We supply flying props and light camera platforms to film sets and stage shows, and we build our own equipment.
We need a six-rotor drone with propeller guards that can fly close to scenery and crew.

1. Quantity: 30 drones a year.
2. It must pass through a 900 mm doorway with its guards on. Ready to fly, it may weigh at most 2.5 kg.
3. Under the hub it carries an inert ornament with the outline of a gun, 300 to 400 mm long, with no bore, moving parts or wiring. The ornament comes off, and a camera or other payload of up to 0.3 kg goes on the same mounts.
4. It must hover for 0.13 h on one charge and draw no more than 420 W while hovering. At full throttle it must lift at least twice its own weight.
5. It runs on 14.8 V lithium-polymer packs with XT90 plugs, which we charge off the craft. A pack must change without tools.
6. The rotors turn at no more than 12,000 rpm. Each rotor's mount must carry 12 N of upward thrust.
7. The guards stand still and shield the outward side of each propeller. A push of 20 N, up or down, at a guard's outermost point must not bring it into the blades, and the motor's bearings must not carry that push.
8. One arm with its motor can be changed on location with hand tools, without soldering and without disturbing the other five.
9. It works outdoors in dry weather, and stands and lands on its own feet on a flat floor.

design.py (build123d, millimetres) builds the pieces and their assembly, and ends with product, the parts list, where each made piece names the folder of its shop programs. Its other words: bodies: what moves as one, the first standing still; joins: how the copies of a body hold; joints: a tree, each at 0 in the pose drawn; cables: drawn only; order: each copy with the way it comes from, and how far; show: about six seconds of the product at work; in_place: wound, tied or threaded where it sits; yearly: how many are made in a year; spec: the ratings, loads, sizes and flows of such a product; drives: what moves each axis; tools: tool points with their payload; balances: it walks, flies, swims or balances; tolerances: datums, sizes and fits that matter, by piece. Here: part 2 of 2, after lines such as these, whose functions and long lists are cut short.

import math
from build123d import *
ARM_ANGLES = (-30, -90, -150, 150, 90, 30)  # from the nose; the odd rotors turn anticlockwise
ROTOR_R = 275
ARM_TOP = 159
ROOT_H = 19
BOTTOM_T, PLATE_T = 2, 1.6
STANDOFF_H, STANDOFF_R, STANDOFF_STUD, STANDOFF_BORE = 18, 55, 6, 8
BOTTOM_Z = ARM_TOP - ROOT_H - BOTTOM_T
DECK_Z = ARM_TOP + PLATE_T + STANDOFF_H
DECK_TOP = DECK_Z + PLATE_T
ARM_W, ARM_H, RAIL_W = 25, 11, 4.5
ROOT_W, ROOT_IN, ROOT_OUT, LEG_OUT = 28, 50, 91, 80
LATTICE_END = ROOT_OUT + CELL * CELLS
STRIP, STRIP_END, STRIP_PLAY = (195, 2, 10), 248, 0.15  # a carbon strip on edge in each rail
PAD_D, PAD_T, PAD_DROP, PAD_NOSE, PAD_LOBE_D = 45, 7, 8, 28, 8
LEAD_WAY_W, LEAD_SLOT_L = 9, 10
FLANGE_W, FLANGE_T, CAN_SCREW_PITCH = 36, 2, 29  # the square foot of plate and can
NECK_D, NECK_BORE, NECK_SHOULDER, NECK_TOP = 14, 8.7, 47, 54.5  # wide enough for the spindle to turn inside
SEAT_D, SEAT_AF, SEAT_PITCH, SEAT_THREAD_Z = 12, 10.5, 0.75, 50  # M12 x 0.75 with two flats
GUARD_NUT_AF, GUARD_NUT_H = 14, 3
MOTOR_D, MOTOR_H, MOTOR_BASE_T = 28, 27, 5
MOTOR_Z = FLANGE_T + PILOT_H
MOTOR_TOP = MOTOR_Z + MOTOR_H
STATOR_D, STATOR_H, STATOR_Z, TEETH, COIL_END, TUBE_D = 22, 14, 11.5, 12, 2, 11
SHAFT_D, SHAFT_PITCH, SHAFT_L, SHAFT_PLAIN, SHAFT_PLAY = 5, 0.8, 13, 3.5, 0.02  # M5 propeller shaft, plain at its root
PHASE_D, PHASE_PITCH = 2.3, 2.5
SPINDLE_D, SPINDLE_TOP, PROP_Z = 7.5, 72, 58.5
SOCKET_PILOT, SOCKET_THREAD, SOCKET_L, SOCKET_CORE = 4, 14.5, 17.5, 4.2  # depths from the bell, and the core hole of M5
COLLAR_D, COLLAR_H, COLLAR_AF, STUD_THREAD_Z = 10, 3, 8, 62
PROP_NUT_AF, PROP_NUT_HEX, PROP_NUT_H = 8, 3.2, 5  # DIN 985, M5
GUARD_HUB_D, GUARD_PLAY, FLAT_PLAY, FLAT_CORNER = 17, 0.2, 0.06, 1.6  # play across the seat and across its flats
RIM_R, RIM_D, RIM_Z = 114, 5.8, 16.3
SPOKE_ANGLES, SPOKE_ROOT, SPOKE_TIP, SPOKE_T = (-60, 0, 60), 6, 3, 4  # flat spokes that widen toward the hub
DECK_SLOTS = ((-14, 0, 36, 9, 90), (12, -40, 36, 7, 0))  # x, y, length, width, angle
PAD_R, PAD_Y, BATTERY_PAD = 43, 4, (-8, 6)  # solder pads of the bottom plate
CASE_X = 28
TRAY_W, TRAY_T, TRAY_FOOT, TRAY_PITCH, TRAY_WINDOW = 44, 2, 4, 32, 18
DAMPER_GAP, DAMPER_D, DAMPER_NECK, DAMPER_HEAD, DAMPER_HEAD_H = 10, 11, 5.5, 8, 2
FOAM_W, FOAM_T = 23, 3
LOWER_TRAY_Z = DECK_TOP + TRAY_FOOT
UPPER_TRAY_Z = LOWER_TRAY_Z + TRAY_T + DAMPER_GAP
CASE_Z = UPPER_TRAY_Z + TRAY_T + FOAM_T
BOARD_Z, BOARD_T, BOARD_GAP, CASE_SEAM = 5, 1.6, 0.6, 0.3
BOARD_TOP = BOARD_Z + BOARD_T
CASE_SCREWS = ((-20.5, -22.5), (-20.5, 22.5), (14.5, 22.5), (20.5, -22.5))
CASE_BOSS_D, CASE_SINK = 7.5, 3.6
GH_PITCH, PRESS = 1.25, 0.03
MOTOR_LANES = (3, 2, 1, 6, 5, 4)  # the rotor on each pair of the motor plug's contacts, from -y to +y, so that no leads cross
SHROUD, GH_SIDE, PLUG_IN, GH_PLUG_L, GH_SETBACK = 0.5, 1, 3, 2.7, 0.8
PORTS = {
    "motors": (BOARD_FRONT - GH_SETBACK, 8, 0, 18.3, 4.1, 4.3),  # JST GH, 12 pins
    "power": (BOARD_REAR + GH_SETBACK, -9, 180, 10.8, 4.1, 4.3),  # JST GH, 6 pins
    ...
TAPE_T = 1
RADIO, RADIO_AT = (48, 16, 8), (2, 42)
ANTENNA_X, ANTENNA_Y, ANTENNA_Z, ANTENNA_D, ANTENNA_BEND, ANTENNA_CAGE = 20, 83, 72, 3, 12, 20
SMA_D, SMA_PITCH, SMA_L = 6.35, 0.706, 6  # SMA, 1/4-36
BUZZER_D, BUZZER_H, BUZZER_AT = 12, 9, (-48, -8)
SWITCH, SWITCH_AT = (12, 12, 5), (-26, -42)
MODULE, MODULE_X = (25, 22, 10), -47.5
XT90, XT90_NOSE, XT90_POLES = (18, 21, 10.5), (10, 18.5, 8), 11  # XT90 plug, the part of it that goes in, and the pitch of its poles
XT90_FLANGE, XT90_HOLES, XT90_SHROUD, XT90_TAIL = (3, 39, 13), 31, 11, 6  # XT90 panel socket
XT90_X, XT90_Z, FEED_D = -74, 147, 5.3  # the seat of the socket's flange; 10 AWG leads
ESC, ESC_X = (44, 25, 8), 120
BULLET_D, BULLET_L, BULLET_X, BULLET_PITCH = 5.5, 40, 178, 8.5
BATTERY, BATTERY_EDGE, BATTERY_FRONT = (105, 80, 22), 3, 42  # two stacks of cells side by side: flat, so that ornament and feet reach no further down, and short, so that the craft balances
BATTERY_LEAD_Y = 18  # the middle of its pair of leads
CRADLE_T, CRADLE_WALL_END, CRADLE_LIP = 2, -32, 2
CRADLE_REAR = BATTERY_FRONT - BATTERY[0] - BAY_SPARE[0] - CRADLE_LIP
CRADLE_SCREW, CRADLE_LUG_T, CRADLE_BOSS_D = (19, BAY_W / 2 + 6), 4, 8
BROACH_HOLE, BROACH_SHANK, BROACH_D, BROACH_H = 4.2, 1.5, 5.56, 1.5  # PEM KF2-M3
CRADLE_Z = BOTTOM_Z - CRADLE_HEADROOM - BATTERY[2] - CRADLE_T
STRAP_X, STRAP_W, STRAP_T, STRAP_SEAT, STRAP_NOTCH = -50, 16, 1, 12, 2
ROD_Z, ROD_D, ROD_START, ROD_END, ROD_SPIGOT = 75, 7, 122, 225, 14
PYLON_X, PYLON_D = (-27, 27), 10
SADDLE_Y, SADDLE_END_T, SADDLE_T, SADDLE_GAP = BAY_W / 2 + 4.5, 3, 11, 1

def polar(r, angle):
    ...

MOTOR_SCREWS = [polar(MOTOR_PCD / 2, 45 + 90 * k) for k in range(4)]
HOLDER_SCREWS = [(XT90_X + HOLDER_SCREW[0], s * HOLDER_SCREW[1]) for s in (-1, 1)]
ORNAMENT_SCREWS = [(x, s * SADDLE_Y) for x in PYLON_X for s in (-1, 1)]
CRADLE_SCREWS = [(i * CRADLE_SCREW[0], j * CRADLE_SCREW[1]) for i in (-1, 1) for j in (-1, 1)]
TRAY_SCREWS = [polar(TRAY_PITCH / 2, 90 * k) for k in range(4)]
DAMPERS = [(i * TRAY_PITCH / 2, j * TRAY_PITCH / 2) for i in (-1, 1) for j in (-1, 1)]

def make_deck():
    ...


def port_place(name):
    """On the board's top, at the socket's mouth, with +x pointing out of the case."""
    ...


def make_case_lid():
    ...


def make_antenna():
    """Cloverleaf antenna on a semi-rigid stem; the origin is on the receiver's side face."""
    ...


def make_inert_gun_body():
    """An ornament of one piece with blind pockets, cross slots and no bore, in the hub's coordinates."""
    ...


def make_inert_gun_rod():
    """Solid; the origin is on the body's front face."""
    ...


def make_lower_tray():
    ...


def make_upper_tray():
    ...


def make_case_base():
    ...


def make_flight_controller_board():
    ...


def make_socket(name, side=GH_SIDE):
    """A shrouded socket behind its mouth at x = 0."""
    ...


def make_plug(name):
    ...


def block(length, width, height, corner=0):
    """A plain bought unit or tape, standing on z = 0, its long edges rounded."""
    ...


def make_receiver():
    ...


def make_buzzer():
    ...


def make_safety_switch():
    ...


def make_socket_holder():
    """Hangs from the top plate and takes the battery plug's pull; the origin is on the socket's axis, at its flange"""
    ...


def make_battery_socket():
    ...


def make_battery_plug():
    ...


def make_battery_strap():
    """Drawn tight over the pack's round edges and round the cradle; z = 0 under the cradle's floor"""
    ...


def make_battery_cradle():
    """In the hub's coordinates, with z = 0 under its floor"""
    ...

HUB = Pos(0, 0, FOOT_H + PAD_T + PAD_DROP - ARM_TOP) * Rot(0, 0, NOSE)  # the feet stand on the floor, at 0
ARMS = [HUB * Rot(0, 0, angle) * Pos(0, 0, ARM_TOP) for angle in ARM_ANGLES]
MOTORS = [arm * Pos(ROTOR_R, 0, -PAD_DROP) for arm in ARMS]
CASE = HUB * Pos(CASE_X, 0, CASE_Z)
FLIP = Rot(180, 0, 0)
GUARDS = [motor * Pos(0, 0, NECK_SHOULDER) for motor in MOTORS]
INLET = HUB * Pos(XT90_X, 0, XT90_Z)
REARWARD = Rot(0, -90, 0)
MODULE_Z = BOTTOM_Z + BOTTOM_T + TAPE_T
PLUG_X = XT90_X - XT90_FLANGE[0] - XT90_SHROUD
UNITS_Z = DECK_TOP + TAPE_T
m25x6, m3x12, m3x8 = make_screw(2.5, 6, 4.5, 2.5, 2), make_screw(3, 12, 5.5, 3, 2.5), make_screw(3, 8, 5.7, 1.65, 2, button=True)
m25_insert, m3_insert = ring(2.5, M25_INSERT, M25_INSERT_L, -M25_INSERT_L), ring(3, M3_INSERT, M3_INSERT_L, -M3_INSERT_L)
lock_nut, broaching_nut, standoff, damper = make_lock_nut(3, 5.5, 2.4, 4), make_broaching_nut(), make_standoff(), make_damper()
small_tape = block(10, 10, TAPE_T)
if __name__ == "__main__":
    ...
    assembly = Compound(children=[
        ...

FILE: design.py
        HUB * Pos(0, 0, DECK_Z) * make_deck(),  # Deck-1
        *[a * Pos(STANDOFF_R, 0, DECK_TOP - ARM_TOP) * m3x8 for a in ARMS],  # Deck screw
        HUB * Pos(CASE_X, 0, LOWER_TRAY_Z) * make_lower_tray(),  # Lower tray-1
        HUB * Pos(CASE_X, 0, UPPER_TRAY_Z) * make_upper_tray(),  # Upper tray-1
        *[HUB * Pos(CASE_X + x, y, UPPER_TRAY_Z - DAMPER_GAP / 2) * damper for x, y in DAMPERS],  # Damper
        *[HUB * Pos(CASE_X + x, y, LOWER_TRAY_Z + TRAY_T) * m3x12 for x, y in TRAY_SCREWS],  # Tray screw
        *[HUB * Pos(CASE_X + x, y, DECK_Z) * FLIP * lock_nut for x, y in TRAY_SCREWS],  # Tray nut
        CASE * Pos(0, 0, -FOAM_T) * block(FOAM_W, FOAM_W, FOAM_T),  # Foam pad-1
        CASE * make_case_base(),  # Case base-1
        CASE * make_case_lid(),  # Case lid-1
        CASE * Pos(0, 0, BOARD_Z) * make_flight_controller_board(),  # Flight controller board-1
        *[CASE * Pos(x, y, BOARD_TOP) * FLIP * m25_insert for x, y in CASE_SCREWS],  # Case insert
        *[CASE * Pos(x, y, CASE_SINK) * FLIP * m25x6 for x, y in CASE_SCREWS],  # Case screw
        CASE * port_place("motors") * make_socket("motors"),  # Motor socket-1
        CASE * port_place("motors") * make_plug("motors"),  # Motor plug-1
        CASE * port_place("power") * make_socket("power"),  # Power socket-1
        CASE * port_place("power") * make_plug("power"),  # Power plug-1
        CASE * port_place("radio") * make_socket("radio"),  # Signal socket-1
        CASE * port_place("radio") * make_plug("radio"),  # Signal plug-1
        CASE * port_place("alarm") * make_socket("alarm"),  # Alarm socket-1
        CASE * port_place("alarm") * make_plug("alarm"),  # Alarm plug-1
        CASE * port_place("usb") * make_socket("usb", 0.3),  # USB socket-1
        HUB * Pos(*RADIO_AT, DECK_TOP) * block(RADIO[0] - 4, RADIO[1] - 2, TAPE_T),  # Receiver tape-1
        HUB * Pos(*RADIO_AT, UNITS_Z) * make_receiver(),  # Receiver-1
        HUB * Pos(ANTENNA_X, RADIO_AT[1] + RADIO[1] / 2, UNITS_Z + RADIO[2] / 2) * make_antenna(),  # Antenna-1
        *[HUB * Pos(x, y, DECK_TOP) * small_tape for x, y in (BUZZER_AT, SWITCH_AT)],  # Small tape
        HUB * Pos(*BUZZER_AT, UNITS_Z) * make_buzzer(),  # Buzzer-1
        HUB * Pos(*SWITCH_AT, UNITS_Z) * make_safety_switch(),  # Safety switch-1
        HUB * Pos(MODULE_X, 0, MODULE_Z - TAPE_T) * block(MODULE[0] - 5, MODULE[1] - 2, TAPE_T),  # Module tape-1
        HUB * Pos(MODULE_X, 0, MODULE_Z) * block(*MODULE, 1.5),  # Power module-1
        INLET * make_socket_holder(),  # Socket holder-1
        *[HUB * Pos(x, y, ARM_TOP) * m25_insert for x, y in HOLDER_SCREWS],  # Holder insert
        *[HUB * Pos(x, y, ARM_TOP + PLATE_T) * m25x6 for x, y in HOLDER_SCREWS],  # Holder screw
        INLET * make_battery_socket(),  # Battery socket-1
        *[INLET * Pos(0, side * XT90_HOLES / 2) * REARWARD * m3_insert for side in (-1, 1)],  # Socket insert
        *[INLET * Pos(-XT90_FLANGE[0], side * XT90_HOLES / 2) * REARWARD * m3x8 for side in (-1, 1)],  # Socket screw
        HUB * Pos(PLUG_X, 0, XT90_Z) * make_battery_plug(),  # Battery plug-1
        HUB * Pos(0, 0, CRADLE_Z) * make_battery_cradle(),  # Battery cradle-1
        *[HUB * Pos(x, y, BOTTOM_Z + BOTTOM_T) * broaching_nut for x, y in CRADLE_SCREWS],  # Cradle nut
        *[HUB * Pos(x, y, BOTTOM_Z - CRADLE_LUG_T) * FLIP * m3x8 for x, y in CRADLE_SCREWS],  # Cradle screw
        HUB * Pos(BATTERY_FRONT - BATTERY[0] / 2, 0, CRADLE_Z + CRADLE_T) * block(*BATTERY, BATTERY_EDGE),  # Battery-1
        HUB * Pos(STRAP_X, 0, CRADLE_Z) * make_battery_strap(),  # Battery strap-1
        HUB * make_inert_gun_body(),  # Inert gun body-1
        HUB * Pos(ROD_START, 0, ROD_Z) * make_inert_gun_rod(),  # Inert gun rod-1
        *[HUB * Pos(x, y, CRADLE_Z) * FLIP * m3_insert for x, y in ORNAMENT_SCREWS],  # Ornament insert
        *[HUB * Pos(x, y, CRADLE_Z - SADDLE_END_T) * FLIP * m3x8 for x, y in ORNAMENT_SCREWS],  # Ornament screw
    ])


def spot(place, *xyz):
    return [round(v, 3) for v in (place * Pos(*xyz)).position]


def way(place, *xyz):
    return [round(b - a, 3) for a, b in zip(spot(place, 0, 0, 0), spot(place, *xyz))]


def cable(place, d, finish, *corners):
    """A cable from corner to corner, bent to a little over three diameters."""
    points = [Vector(*c) for c in corners]
    runs = [(b - a).normalized() for a, b in zip(points, points[1:])]
    through = [(points[0], runs[0])]
    for corner, before, after in zip(points[1:], runs, runs[1:]):
        cut = max(3.3 * d * math.tan(math.radians(before.get_angle(after)) / 2), d)
        through += [(corner - before * cut, before), (corner + after * cut, after)]
    through.append((points[-1], runs[-1]))
    return {"d": d, "finish": finish, "through": [["frame", spot(place, *p), way(place, *r)] for p, r in through]}


def plug_end(name, length, across=0):
    """Where the leads leave a plug, in the hub's coordinates."""
    return tuple((Pos(CASE_X, 0, CASE_Z) * port_place(name) * Pos(length, across, PORTS[name][5] / 2)).position)


def harness():
    red, black, grey = "red rubber", "black rubber", "light grey rubber"
    esc_in, esc_out, esc_z, lead_z = ESC_X - ESC[0] / 2, ESC_X + ESC[0] / 2, -ARM_H - ESC[2] / 2, -ARM_H - BULLET_D / 2
    board_top, gap_z, module_z = BOTTOM_Z + BOTTOM_T, UPPER_TRAY_Z - DAMPER_GAP / 2, MODULE_Z + MODULE[2] / 2
    slot, outlet_z = ROTOR_R - FLANGE_W / 2 - 1 - LEAD_SLOT_L / 2, MOTOR_Z + MOTOR_BASE_T / 2 - PAD_DROP
    cables = []
    for k, (arm, angle) in enumerate(zip(ARMS, ARM_ANGLES)):
        cables += [cable(arm, 3, colour, (PAD_R - 2, side * PAD_Y, 1.5 - ROOT_H), (esc_in, side * PAD_Y, esc_z)) for side, colour in ((1, red), (-1, black))]
        for j in (-1, 0, 1):
            cables.append(cable(arm, PHASE_D, grey, (esc_out, j * BULLET_PITCH, esc_z), (BULLET_X - BULLET_L / 2, j * BULLET_PITCH, lead_z)))
            cables.append(cable(arm, PHASE_D, grey, (BULLET_X + BULLET_L / 2, j * BULLET_PITCH, lead_z), (LATTICE_END - 16, j * PHASE_PITCH, lead_z), (slot - 3, j * PHASE_PITCH, lead_z),
                                (slot + 3, j * PHASE_PITCH, outlet_z), (ROTOR_R - MOTOR_D / 2, j * PHASE_PITCH, outlet_z)))
        lane = MOTOR_LANES.index(k + 1) - 2.5
        x, y, z = plug_end("motors", GH_PLUG_L, 2 * lane * GH_PITCH)
        cables.append(cable(HUB, 1.6, grey, (x, y, z), (x + 10, y, z), (x + 10, 2 * lane, gap_z), (CASE_X, 2 * lane, gap_z), (CASE_X, 2 * lane, DECK_Z - 8),
                            (*polar(9, angle), DECK_Z - 11), (*polar(9, angle), ARM_TOP + esc_z + 2.5), (*polar(esc_in, angle), ARM_TOP + esc_z + 2.5)))
    rear, front, pack_z = BATTERY_FRONT - BATTERY[0], MODULE_X + MODULE[0] / 2, CRADLE_Z + CRADLE_T + CRADLE_LIP + FEED_D / 2 + 0.5
    loop = PLUG_X - XT90[0] - 3.5 * FEED_D
    for side, colour in ((1, red), (-1, black)):
        pole = side * XT90_POLES / 2
        cables.append(cable(HUB, FEED_D, colour, (rear, BATTERY_LEAD_Y + pole, pack_z), (loop, BATTERY_LEAD_Y + pole, pack_z), (loop, pole, XT90_Z), (PLUG_X - XT90[0], pole, XT90_Z)))
        cables.append(cable(HUB, FEED_D, colour, (XT90_X + XT90_TAIL, pole, XT90_Z), (front - MODULE[0], pole, XT90_Z)))
        cables.append(cable(HUB, FEED_D, colour, (front, side * BATTERY_PAD[1], MODULE_Z + 3), (BATTERY_PAD[0], side * BATTERY_PAD[1], board_top + FEED_D / 2)))
    x, y, z = plug_end("power", GH_PLUG_L)
    cables.append(cable(HUB, 2.5, grey, (x, y, z), (DECK_SLOTS[0][0], y, z), (DECK_SLOTS[0][0], 0, module_z + 3), (front, 0, module_z + 3)))
    for side in (-1, 1):
        x, y, z = plug_end("radio", GH_PLUG_L, side * 1.5)
        end = (RADIO_AT[0] - RADIO[0] / 2, RADIO_AT[1] + side * 1.5, UNITS_Z + RADIO[2] / 2)
        cables.append(cable(HUB, 1.6, grey, (x, y, z), (x - 14 - side, y, z), (end[0] - 14 - side * 1.5, 26 - side * 0.5, end[2]), (end[0] - 12 - side * 1.5, *end[1:]), end))
    x, y, z = plug_end("alarm", GH_PLUG_L, 1.5 * GH_PITCH)
    cables.append(cable(HUB, 1.6, grey, (x, y, z), (x, SWITCH_AT[1], z), (x, SWITCH_AT[1], UNITS_Z + 2.5), (SWITCH_AT[0] + SWITCH[0] / 2, SWITCH_AT[1], UNITS_Z + 2.5)))
    x, y, z = plug_end("alarm", GH_PLUG_L, -1.5 * GH_PITCH)
    cables.append(cable(HUB, 1.6, grey, (x, y, z), (x, y - 8, z), (x, y - 8, UNITS_Z + 5), (BUZZER_AT[0], -26, UNITS_Z + 5), (BUZZER_AT[0], BUZZER_AT[1] - BUZZER_D / 2, UNITS_Z + 5)))
    return cables


def copies(name, count, k=0):
    """The names of the k-th lot of count copies."""
    return [f"{name}-{k * count + n + 1}" for n in range(count)]


def handed(k):
    """Stator, bell, spindle, propeller and nut of rotor k."""
    hand, spin = ("LH", "CW") if k % 2 else ("RH", "CCW")
    return [f"{name}-{k // 2 + 1}" for name in (f"Motor stator {hand}", f"Motor bell {hand}", f"Prop spindle {hand}", f"Propeller {spin}", f"Prop nut {hand}")]


def arm_joins(k):
    n = k + 1
    return [
        *([insert, f"Arm-{n}", "press"] for insert in [*copies("Arm insert", 6, k), *copies("Pad insert", 4, k)]),  # knurled and melted in
        *([insert, f"Guard rim-{n}", "press"] for insert in copies("Rim insert", 3, k)),  # knurled and melted in
        *([strip, f"Arm-{n}", "glue"] for strip in copies("Carbon strip", 2, k)),
        *([f"Lead tie-{n}", held, "tie"] for held in (f"Arm-{n}", f"Bullet connector-{n}")),
        *([f"Controller tie-{n}", held, "tie"] for held in (f"Arm-{n}", f"Speed controller-{n}"))]


def above(names, travel):
    return {"put": names, "from": [0, 0, 1], "travel": travel}


def below(names, travel):
    return {"put": names, "from": [0, 0, -1], "travel": travel}


def arm_steps(k):
    """One arm with its motor and speed controller, and its guard, built on the bench."""
    n, inserts, (stator, bell, spindle, *_) = k + 1, copies("Arm insert", 6, k), handed(k)
    return [
        {"group": f"guard {n}", "steps": [{"put": [f"Guard rim-{n}"]}, below(copies("Rim insert", 3, k), 8), below([f"Guard spider-{n}"], 8), below(copies("Rim screw", 3, k), 12)]},
        {"group": f"motor {n}", "steps": [{"put": [f"Motor plate-{n}"]}, above([stator, bell], 8), below(copies("Motor screw", 4, k), 12)]},
        {"group": f"arm {n}", "steps": [
            {"put": [f"Arm-{n}"]}, above([*inserts[:4], *copies("Pad insert", 4, k)], 16), below(inserts[4:], 8),
            {"put": copies("Carbon strip", 2, k), "from": way(ARMS[k], -1, 0, 0), "travel": STRIP_END - ROOT_IN + 4},
            above([f"@motor {n}"], 14), above([f"Motor can-{n}"], 45), above(copies("Can screw", 4, k), 60), above([spindle], 28),
            below([f"Speed controller-{n}", f"Bullet connector-{n}"], 12), {"put": [f"Controller tie-{n}", f"Lead tie-{n}"], "in_place": "tied"}]}]


def made(folder, material, finish, **more):
    return {"folder": folder, "material": material, "finish": finish, **more}


def bought(name, material, finish, grams, **more):
    return {"bought": name, "material": material, "finish": finish, "grams": grams, **more}


def thread(male, d, pitch, start, end, x=0, y=0):
    return {"male": male, "d": d, "pitch": pitch, "from": [x, y, start], "to": [x, y, end]}


GREY, ALUMINIUM = "#d8d8d4 plastic", "aluminium 6061-T6"
SIX = range(6)
HANDS = {"RH": "right-hand", "LH": "left-hand"}
MOTOR = "brushless outrunner motor 2214, 920 rpm/V, 4S, 17 A, 21 A peak, 250 W, balanced, with {} M5 shaft"
SPINDLE_THREADS = [thread(False, SHAFT_D, SHAFT_PITCH, MOTOR_TOP + SOCKET_PILOT, MOTOR_TOP + SOCKET_THREAD), thread(True, SHAFT_D, SHAFT_PITCH, SPINDLE_TOP, STUD_THREAD_Z)]
TAPE = "double-sided acrylic foam tape"

product = {
    "name": "Hexacopter drone with propeller guards",
    "yearly": 30,
    "pieces": {
        "Arm": made("arm", "PA12", GREY),
        "Guard rim": made("guard_rim", "PA12", GREY),
        "Guard spider": made("guard_spider", "aluminium 7075-T6", "aluminium"),
        "Top plate": made("top_plate", "FR4", GREY),
        "Deck": made("deck", "FR4", GREY),
        "Bottom plate": made("bottom_plate", "FR4", GREY),
        "Flight controller board": made("flight_controller_board", "FR4", "green plastic"),
        "Lower tray": made("lower_tray", "PA12", GREY),
        "Upper tray": made("upper_tray", "PA12", GREY),
        "Case base": made("case_base", "PA12", GREY),
        "Case lid": made("case_lid", "PA12", GREY),
        "Battery cradle": made("battery_cradle", "PA12", GREY),
        "Socket holder": made("socket_holder", "PA12", GREY),
        "Inert gun body": made("inert_gun_body", "PA12", GREY),
        "Inert gun rod": made("inert_gun_rod", "PA12", GREY),
        "Motor plate": made("motor_plate", ALUMINIUM, "aluminium"),
        "Motor can": made("motor_can", ALUMINIUM, "aluminium", threads=[thread(True, SEAT_D, SEAT_PITCH, NECK_TOP, SEAT_THREAD_Z)]),
        **{f"Prop spindle {hand}": made(f"prop_spindle_{hand.lower()}", "aluminium 7075-T6", "aluminium", threads=SPINDLE_THREADS) for hand in HANDS},
        **{f"Motor stator {hand}": bought(MOTOR.format(word), ALUMINIUM, "aluminium", 37, threads=[thread(False, 3, 0.5, MOTOR_Z, MOTOR_Z + MOTOR_BASE_T, x, y) for x, y in MOTOR_SCREWS])
           for hand, word in HANDS.items()},
        **{f"Motor bell {hand}": bought(MOTOR.format(word), "mild steel S235", "nickel", 25, threads=[thread(True, SHAFT_D, SHAFT_PITCH, MOTOR_TOP + SHAFT_L, MOTOR_TOP + SHAFT_PLAIN)])
           for hand, word in HANDS.items()},
        **{f"Prop nut {hand}": bought(f"nylon-insert nut DIN 985 M5, {word}", "mild steel S235", "zinc steel", 1, threads=[thread(False, SHAFT_D, SHAFT_PITCH, 0, PROP_NUT_H)])
           for hand, word in HANDS.items()},
        "Propeller CCW": bought("propeller 8 x 4.5 inch, anticlockwise, 5 mm bore", "PC", "clear", 6),
        "Propeller CW": bought("propeller 8 x 4.5 inch, clockwise, 5 mm bore", "PC", "clear", 6),
        "Carbon strip": bought("pultruded carbon-fibre strip 10 x 2, E 130 GPa, cut to 195 mm", "carbon fibre", "black plastic", 6),
        # Screws and guard nuts are set with a thread lock made for plastics, but for the tray's, which have lock nuts; no join names it
        "Guard nut": bought("panel nut M12 x 0.75, 14 across flats", "stainless steel 304", "stainless steel", 1.3, threads=[thread(False, SEAT_D, SEAT_PITCH, 0, GUARD_NUT_H)]),
        **{name: {"bought": "ISO10511 M3", "finish": "stainless steel"} for name in ("Tray nut", "Standoff nut")},
        "Tray screw": {"bought": "ISO4762 M3x12", "finish": "stainless steel"},
        "Bottom screw": {"bought": "ISO7380 M2.5x6", "finish": "stainless steel"},
        **{name: {"bought": "ISO4762 M2.5x6", "finish": "stainless steel"} for name in ("Top screw", "Holder screw", "Case screw")},
        **{name: {"bought": "ISO7380 M2.5x8", "finish": "stainless steel"} for name in ("Can screw", "Rim screw")},
        **{name: {"bought": "ISO7380 M3x8", "finish": "stainless steel"} for name in ("Motor screw", "Deck screw", "Socket screw", "Cradle screw", "Ornament screw")},
        **{name: {"bought": "INSERT M2.5x4"} for name in ("Arm insert", "Pad insert", "Rim insert", "Holder insert", "Case insert")},
        **{name: {"bought": "INSERT M3x5"} for name in ("Socket insert", "Ornament insert")},
        "Cradle nut": bought("knurled broaching nut PEM KF2-M3 for circuit boards", "mild steel S235", "zinc steel", 0.3, threads=[thread(False, 3, 0.5, -BROACH_SHANK, BROACH_H)]),
        "Standoff": bought("hexagon spacer M3 x 18, male-female", ALUMINIUM, "aluminium", 1.2,
                           threads=[thread(True, 3, 0.5, 0, -STANDOFF_STUD), thread(False, 3, 0.5, STANDOFF_H, STANDOFF_H - STANDOFF_BORE)]),
        "Damper": bought("ball damper 11 x 10 for flight controller trays", "silicone", "light grey rubber", 0.8),
        "Speed controller": bought("brushless speed controller (ESC) 30 A, 2S to 4S, back-EMF sensing, sleeved", "PVC", GREY, 22),
        "Bullet connector": bought("set of three 3.5 mm bullet connector pairs 30 A, sleeved", "brass C360", GREY, 4.5),
        **{name: bought("cable tie 2.5 x 150", "PA6", GREY, 0.25, flexible=True) for name in ("Controller tie", "Lead tie")},
        "Motor socket": bought("JST GH socket SM12B-GHS-TB", "PA6", "white plastic", 0.5),
        "Motor plug": bought("JST GH plug GHR-12V-S", "PA6", "white plastic", 0.4),
        "Power socket": bought("JST GH socket SM06B-GHS-TB", "PA6", "white plastic", 0.3),
        "Power plug": bought("JST GH plug GHR-06V-S", "PA6", "white plastic", 0.2),
        "Signal socket": bought("JST GH socket SM04B-GHS-TB", "PA6", "white plastic", 0.2),
        "Signal plug": bought("JST GH plug GHR-04V-S", "PA6", "white plastic", 0.15),
        "Alarm socket": bought("JST GH socket SM05B-GHS-TB", "PA6", "white plastic", 0.25),
        "Alarm plug": bought("JST GH plug GHR-05V-S", "PA6", "white plastic", 0.2),
        "USB socket": bought("USB micro-B socket", "stainless steel 304", "stainless steel", 0.3),
        "Foam pad": bought(f"{TAPE} 23 x 23 x 3", "foam", "light grey rubber", 0.5),
        "Receiver tape": bought(f"{TAPE} 44 x 14 x 1", "foam", "light grey rubber", 0.3),
        "Module tape": bought(f"{TAPE} 20 x 20 x 1", "foam", "light grey rubber", 0.3),
        "Small tape": bought(f"{TAPE} 10 x 10 x 1", "foam", "light grey rubber", 0.1),
        "Receiver": bought("5.8 GHz radio receiver 5 V 0.5 W with SMA jack", "ABS", GREY, 9,
                           threads=[{"male": True, "d": SMA_D, "pitch": SMA_PITCH, "from": [ANTENNA_X - RADIO_AT[0], RADIO[1] / 2 + SMA_L, RADIO[2] / 2], "to": [ANTENNA_X - RADIO_AT[0], RADIO[1] / 2, RADIO[2] / 2]}]),
        "Antenna": bought("5.8 GHz cloverleaf antenna on a semi-rigid stem, SMA", "copper", GREY, 8,
                          threads=[{"male": False, "d": SMA_D, "pitch": SMA_PITCH, "from": [0, 1, 0], "to": [0, SMA_L, 0]}]),
        "Buzzer": bought("buzzer 5 V 30 mA", "PBT-GF30", GREY, 2),
        "Safety switch": bought("safety push switch 3.3 V 50 mA", "ABS", GREY, 2),
        "Power module": bought("power module 150 A with current sensor and 5.2 V 3 A output", "PVC", GREY, 18),
        "Battery socket": bought("XT90 panel socket 90 A, 180 A peak", "PA6", GREY, 11),
        "Battery plug": bought("XT90 plug 90 A, 180 A peak", "PA6", GREY, 8),
        "Battery": bought("lithium-polymer battery 4S 14.8 V 4.5 Ah 45C, square pack 105 x 80 x 22", "PVC", GREY, 420),
        "Battery strap": bought("hook-and-loop strap 16 x 300", "fabric", GREY, 3, flexible=True),
    },
    # The flats set the guard's heading, and the pilot centres the propeller
    "tolerances": {
        "Motor can": {"features": [{"at": [0, side * SEAT_AF / 2, NECK_SHOULDER + SPOKE_T / 2], "place": FLAT_PLAY / 4} for side in (-1, 1)]},
        "Guard spider": {"features": [{"at": [0, side * (SEAT_AF + FLAT_PLAY) / 2, SPOKE_T / 2], "place": FLAT_PLAY / 4} for side in (-1, 1)]},
        **{f"Prop spindle {hand}": {"features": [{"at": [0, 0, MOTOR_TOP + SOCKET_PILOT / 2], "d": SHAFT_D, "size": "H7"}]} for hand in HANDS},
    },
    "bodies": {"frame": ["Bottom plate-1"], **{f"rotor {k + 1}": handed(k)[1:] for k in SIX}},
    "joins": [
        *(join for k in SIX for join in arm_joins(k)),
        *([insert, "Case lid-1", "press"] for insert in copies("Case insert", 4)),  # knurled and melted in
        *([insert, "Socket holder-1", "press"] for insert in [*copies("Holder insert", 2), *copies("Socket insert", 2)]),  # knurled and melted in
        *([insert, "Battery cradle-1", "press"] for insert in copies("Ornament insert", 4)),  # knurled and melted in
        *([nut, "Bottom plate-1", "press"] for nut in copies("Cradle nut", 4)),
        *([damper, tray, "snap"] for damper in copies("Damper", 4) for tray in ("Lower tray-1", "Upper tray-1")),
        *([socket, "Flight controller board-1", "solder"] for socket in ("Motor socket-1", "Power socket-1", "Signal socket-1", "Alarm socket-1", "USB socket-1")),
        # Plugs pull out again: all are keyed, the JST ones latch, and the XT90 holds by its sprung contacts
        *([plug, plug.replace("plug", "socket"), "press"] for plug in ("Motor plug-1", "Power plug-1", "Signal plug-1", "Alarm plug-1", "Battery plug-1")),
        *([tape, held, "glue"] for tape, *both in (
            ("Foam pad-1", "Upper tray-1", "Case base-1"), ("Receiver tape-1", "Deck-1", "Receiver-1"), ("Small tape-1", "Deck-1", "Buzzer-1"),
            ("Small tape-2", "Deck-1", "Safety switch-1"), ("Module tape-1", "Bottom plate-1", "Power module-1")) for held in both),
        ["Battery strap-1", "Battery-1", "tie"], ["Battery strap-1", "Battery cradle-1", "tie"],  # closed by hook and loop
        ["Inert gun rod-1", "Inert gun body-1", "glue"],
    ],
    "joints": [{"name": f"rotor {k + 1}", "type": "hinge", "on": "frame", "moves": f"rotor {k + 1}", "at": spot(MOTORS[k], 0, 0, STATOR_Z), "axis": [0, 0, 1]} for k in SIX],
    # 920 rpm/V gives 10.4 N mm an ampere: 12 A at 12,000 rpm and 9 N of thrust, 20 A while speeding up
    "drives": [{"joint": f"rotor {k + 1}", "by": handed(k)[:2], "rated": 0.12, "peak": 0.2, "speed": 72000} for k in SIX],
    # The four inserts in the cradle's walls take the ornament, or a light camera in its place
    "tools": [{"on": "Battery cradle-1", "at": spot(HUB, PYLON_X[1], 0, CRADLE_Z), "payload_kg": 0.3}],
    # It flies, and lands on its six feet, with the ornament 6 mm clear of the ground
    "balances": True,
    # 14.8 V, 28 A hovering, 80 A at full throttle on a full pack, 120 A while all six speed up: battery, XT90 (the hard cut-off), power module, 10 AWG pair, bottom plate
    # As on other multirotors there is no main fuse, which would stop all rotors at once
    # 14.8 V, 13.4 A (20 A peak) a branch: 30 A fuse on the bottom plate, 16 AWG pair, 30 A speed controller, three leads with bullet connectors, motor
    # 5.2 V, 3 A: power module, six-core lead with the current and voltage signals, flight controller (J1)
    # J1 carries no motor current: controller, receiver and buzzer draw under 0.5 A, through two 1 A contacts for each pole
    # 3.3 V, 0.6 A: regulator on the flight controller, for its processor, gyroscope, barometer and compass
    # Throttle: output n (J2) to rotor n, a twisted pair to each speed controller, which senses its rotor by back-EMF; no brakes, no encoders
    # Receiver, 5 V: a supply pair and a signal pair (J3); the transmitter's cut-off switch stops all motors
    # Safety switch and buzzer: a pair each, on five pins with the middle one empty (J4); the outputs stay off until the switch is pressed
    # The pack has no protection board and is charged off the craft; the controller measures its voltage, and its firmware (not part of this design) lands when that is low
    "cables": harness(),
    "order": [
        *(step for k in SIX for step in arm_steps(k)),
        {"group": "ornament", "steps": [{"put": ["Inert gun body-1"]}, {"put": ["Inert gun rod-1"], "from": way(HUB, 1, 0, 0), "travel": 18}]},
        {"group": "cradle", "steps": [{"put": ["Battery cradle-1"]}, below(copies("Ornament insert", 4), 8)]},
        {"group": "top", "steps": [
            {"put": ["Socket holder-1"]}, above(copies("Holder insert", 2), 8),
            *({"put": names, "from": way(HUB, -1, 0, 0), "travel": 22} for names in (copies("Socket insert", 2), ["Battery socket-1"], copies("Socket screw", 2))),
            above(["Top plate-1"], 8), above(copies("Holder screw", 2), 10), above(copies("Standoff", 6), 10), below(copies("Standoff nut", 6), 22)]},
        {"group": "deck", "steps": [
            {"put": ["Lower tray-1"]}, above(copies("Damper", 4), 12), below(["Deck-1"], 10), above(copies("Tray screw", 4), 28), below(copies("Tray nut", 4), 8), above(["Upper tray-1"], 8)]},
        {"group": "lid", "steps": [{"put": ["Case lid-1"]}, below(copies("Case insert", 4), 8)]},
        {"group": "board", "steps": [{"put": ["Flight controller board-1"]}, above(["Motor socket-1", "Power socket-1", "Signal socket-1", "Alarm socket-1", "USB socket-1"], 6)]},
        {"group": "controller", "steps": [{"put": ["Case base-1"]}, above(["@board"], 6), above(["@lid"], 10), below(copies("Case screw", 4), 12)]},
        {"put": ["Bottom plate-1"]}, above(copies("Cradle nut", 4), 5), above(["Module tape-1"], 5), above(["Power module-1"], 5),
        *(step for k in SIX for step in (above([f"@arm {k + 1}"], 20), below(copies("Bottom screw", 2, k), 10))),
        above(["@top"], 24), above(copies("Top screw", 24), 30),
        above(["@deck"], 10), above(copies("Deck screw", 6), 30), above(["Foam pad-1", "Receiver tape-1", *copies("Small tape", 2)], 25),
        above(["Receiver-1", "Buzzer-1", "Safety switch-1"], 25), above(["@controller"], 10),
        {"put": ["Antenna-1"], "from": way(HUB, 0, 1, 0), "travel": 8},
        {"put": ["Motor plug-1"], "from": way(HUB, 1, 0, 0), "travel": 10}, {"put": ["Power plug-1", "Signal plug-1"], "from": way(HUB, -1, 0, 0), "travel": 10},
        {"put": ["Alarm plug-1"], "from": way(HUB, 0, -1, 0), "travel": 10},
        below(["@cradle"], 20), below(copies("Cradle screw", 4), 40), below(["@ornament"], 20), below(copies("Ornament screw", 4), 12),
        *(above([f"@guard {k + 1}"], 30) for k in SIX), above(copies("Guard nut", 6), 25), above([handed(k)[3] for k in SIX], 18), above([handed(k)[4] for k in SIX], 12),
        {"put": ["Battery-1"], "path": [[0, 0, CRADLE_LIP + 0.5], way(HUB, CRADLE_REAR - BATTERY_FRONT - 4, 0, 0)]}, {"put": ["Battery strap-1"], "in_place": "wound"},
        {"put": ["Battery plug-1"], "from": way(HUB, -1, 0, 0), "travel": 12},
    ],
    "show": [{"move": {f"rotor {k + 1}": -cw if k % 2 else ccw for k in SIX}, "seconds": seconds, "steady": True}
             for ccw, cw, seconds in ((360, 360, 1.5), (1800, 1800, 1.5), (3600, 2880, 1.5), (5040, 4320, 1.5))],
    "spec": {"grams": 2340, "volts": 14.8, "watts": 420, "run_hours": 0.13, "use": "outdoor", "rpm": 12000,
             "loads": [{"on": "Arm-1", "newtons": 12, "way": [0, 0, 1], "at": spot(MOTORS[0], 0, 0, 0)},
                       {"on": "Guard rim-1", "newtons": 20, "way": [0, 0, -1], "at": spot(GUARDS[0], RIM_R, 0, RIM_Z)}]},
}
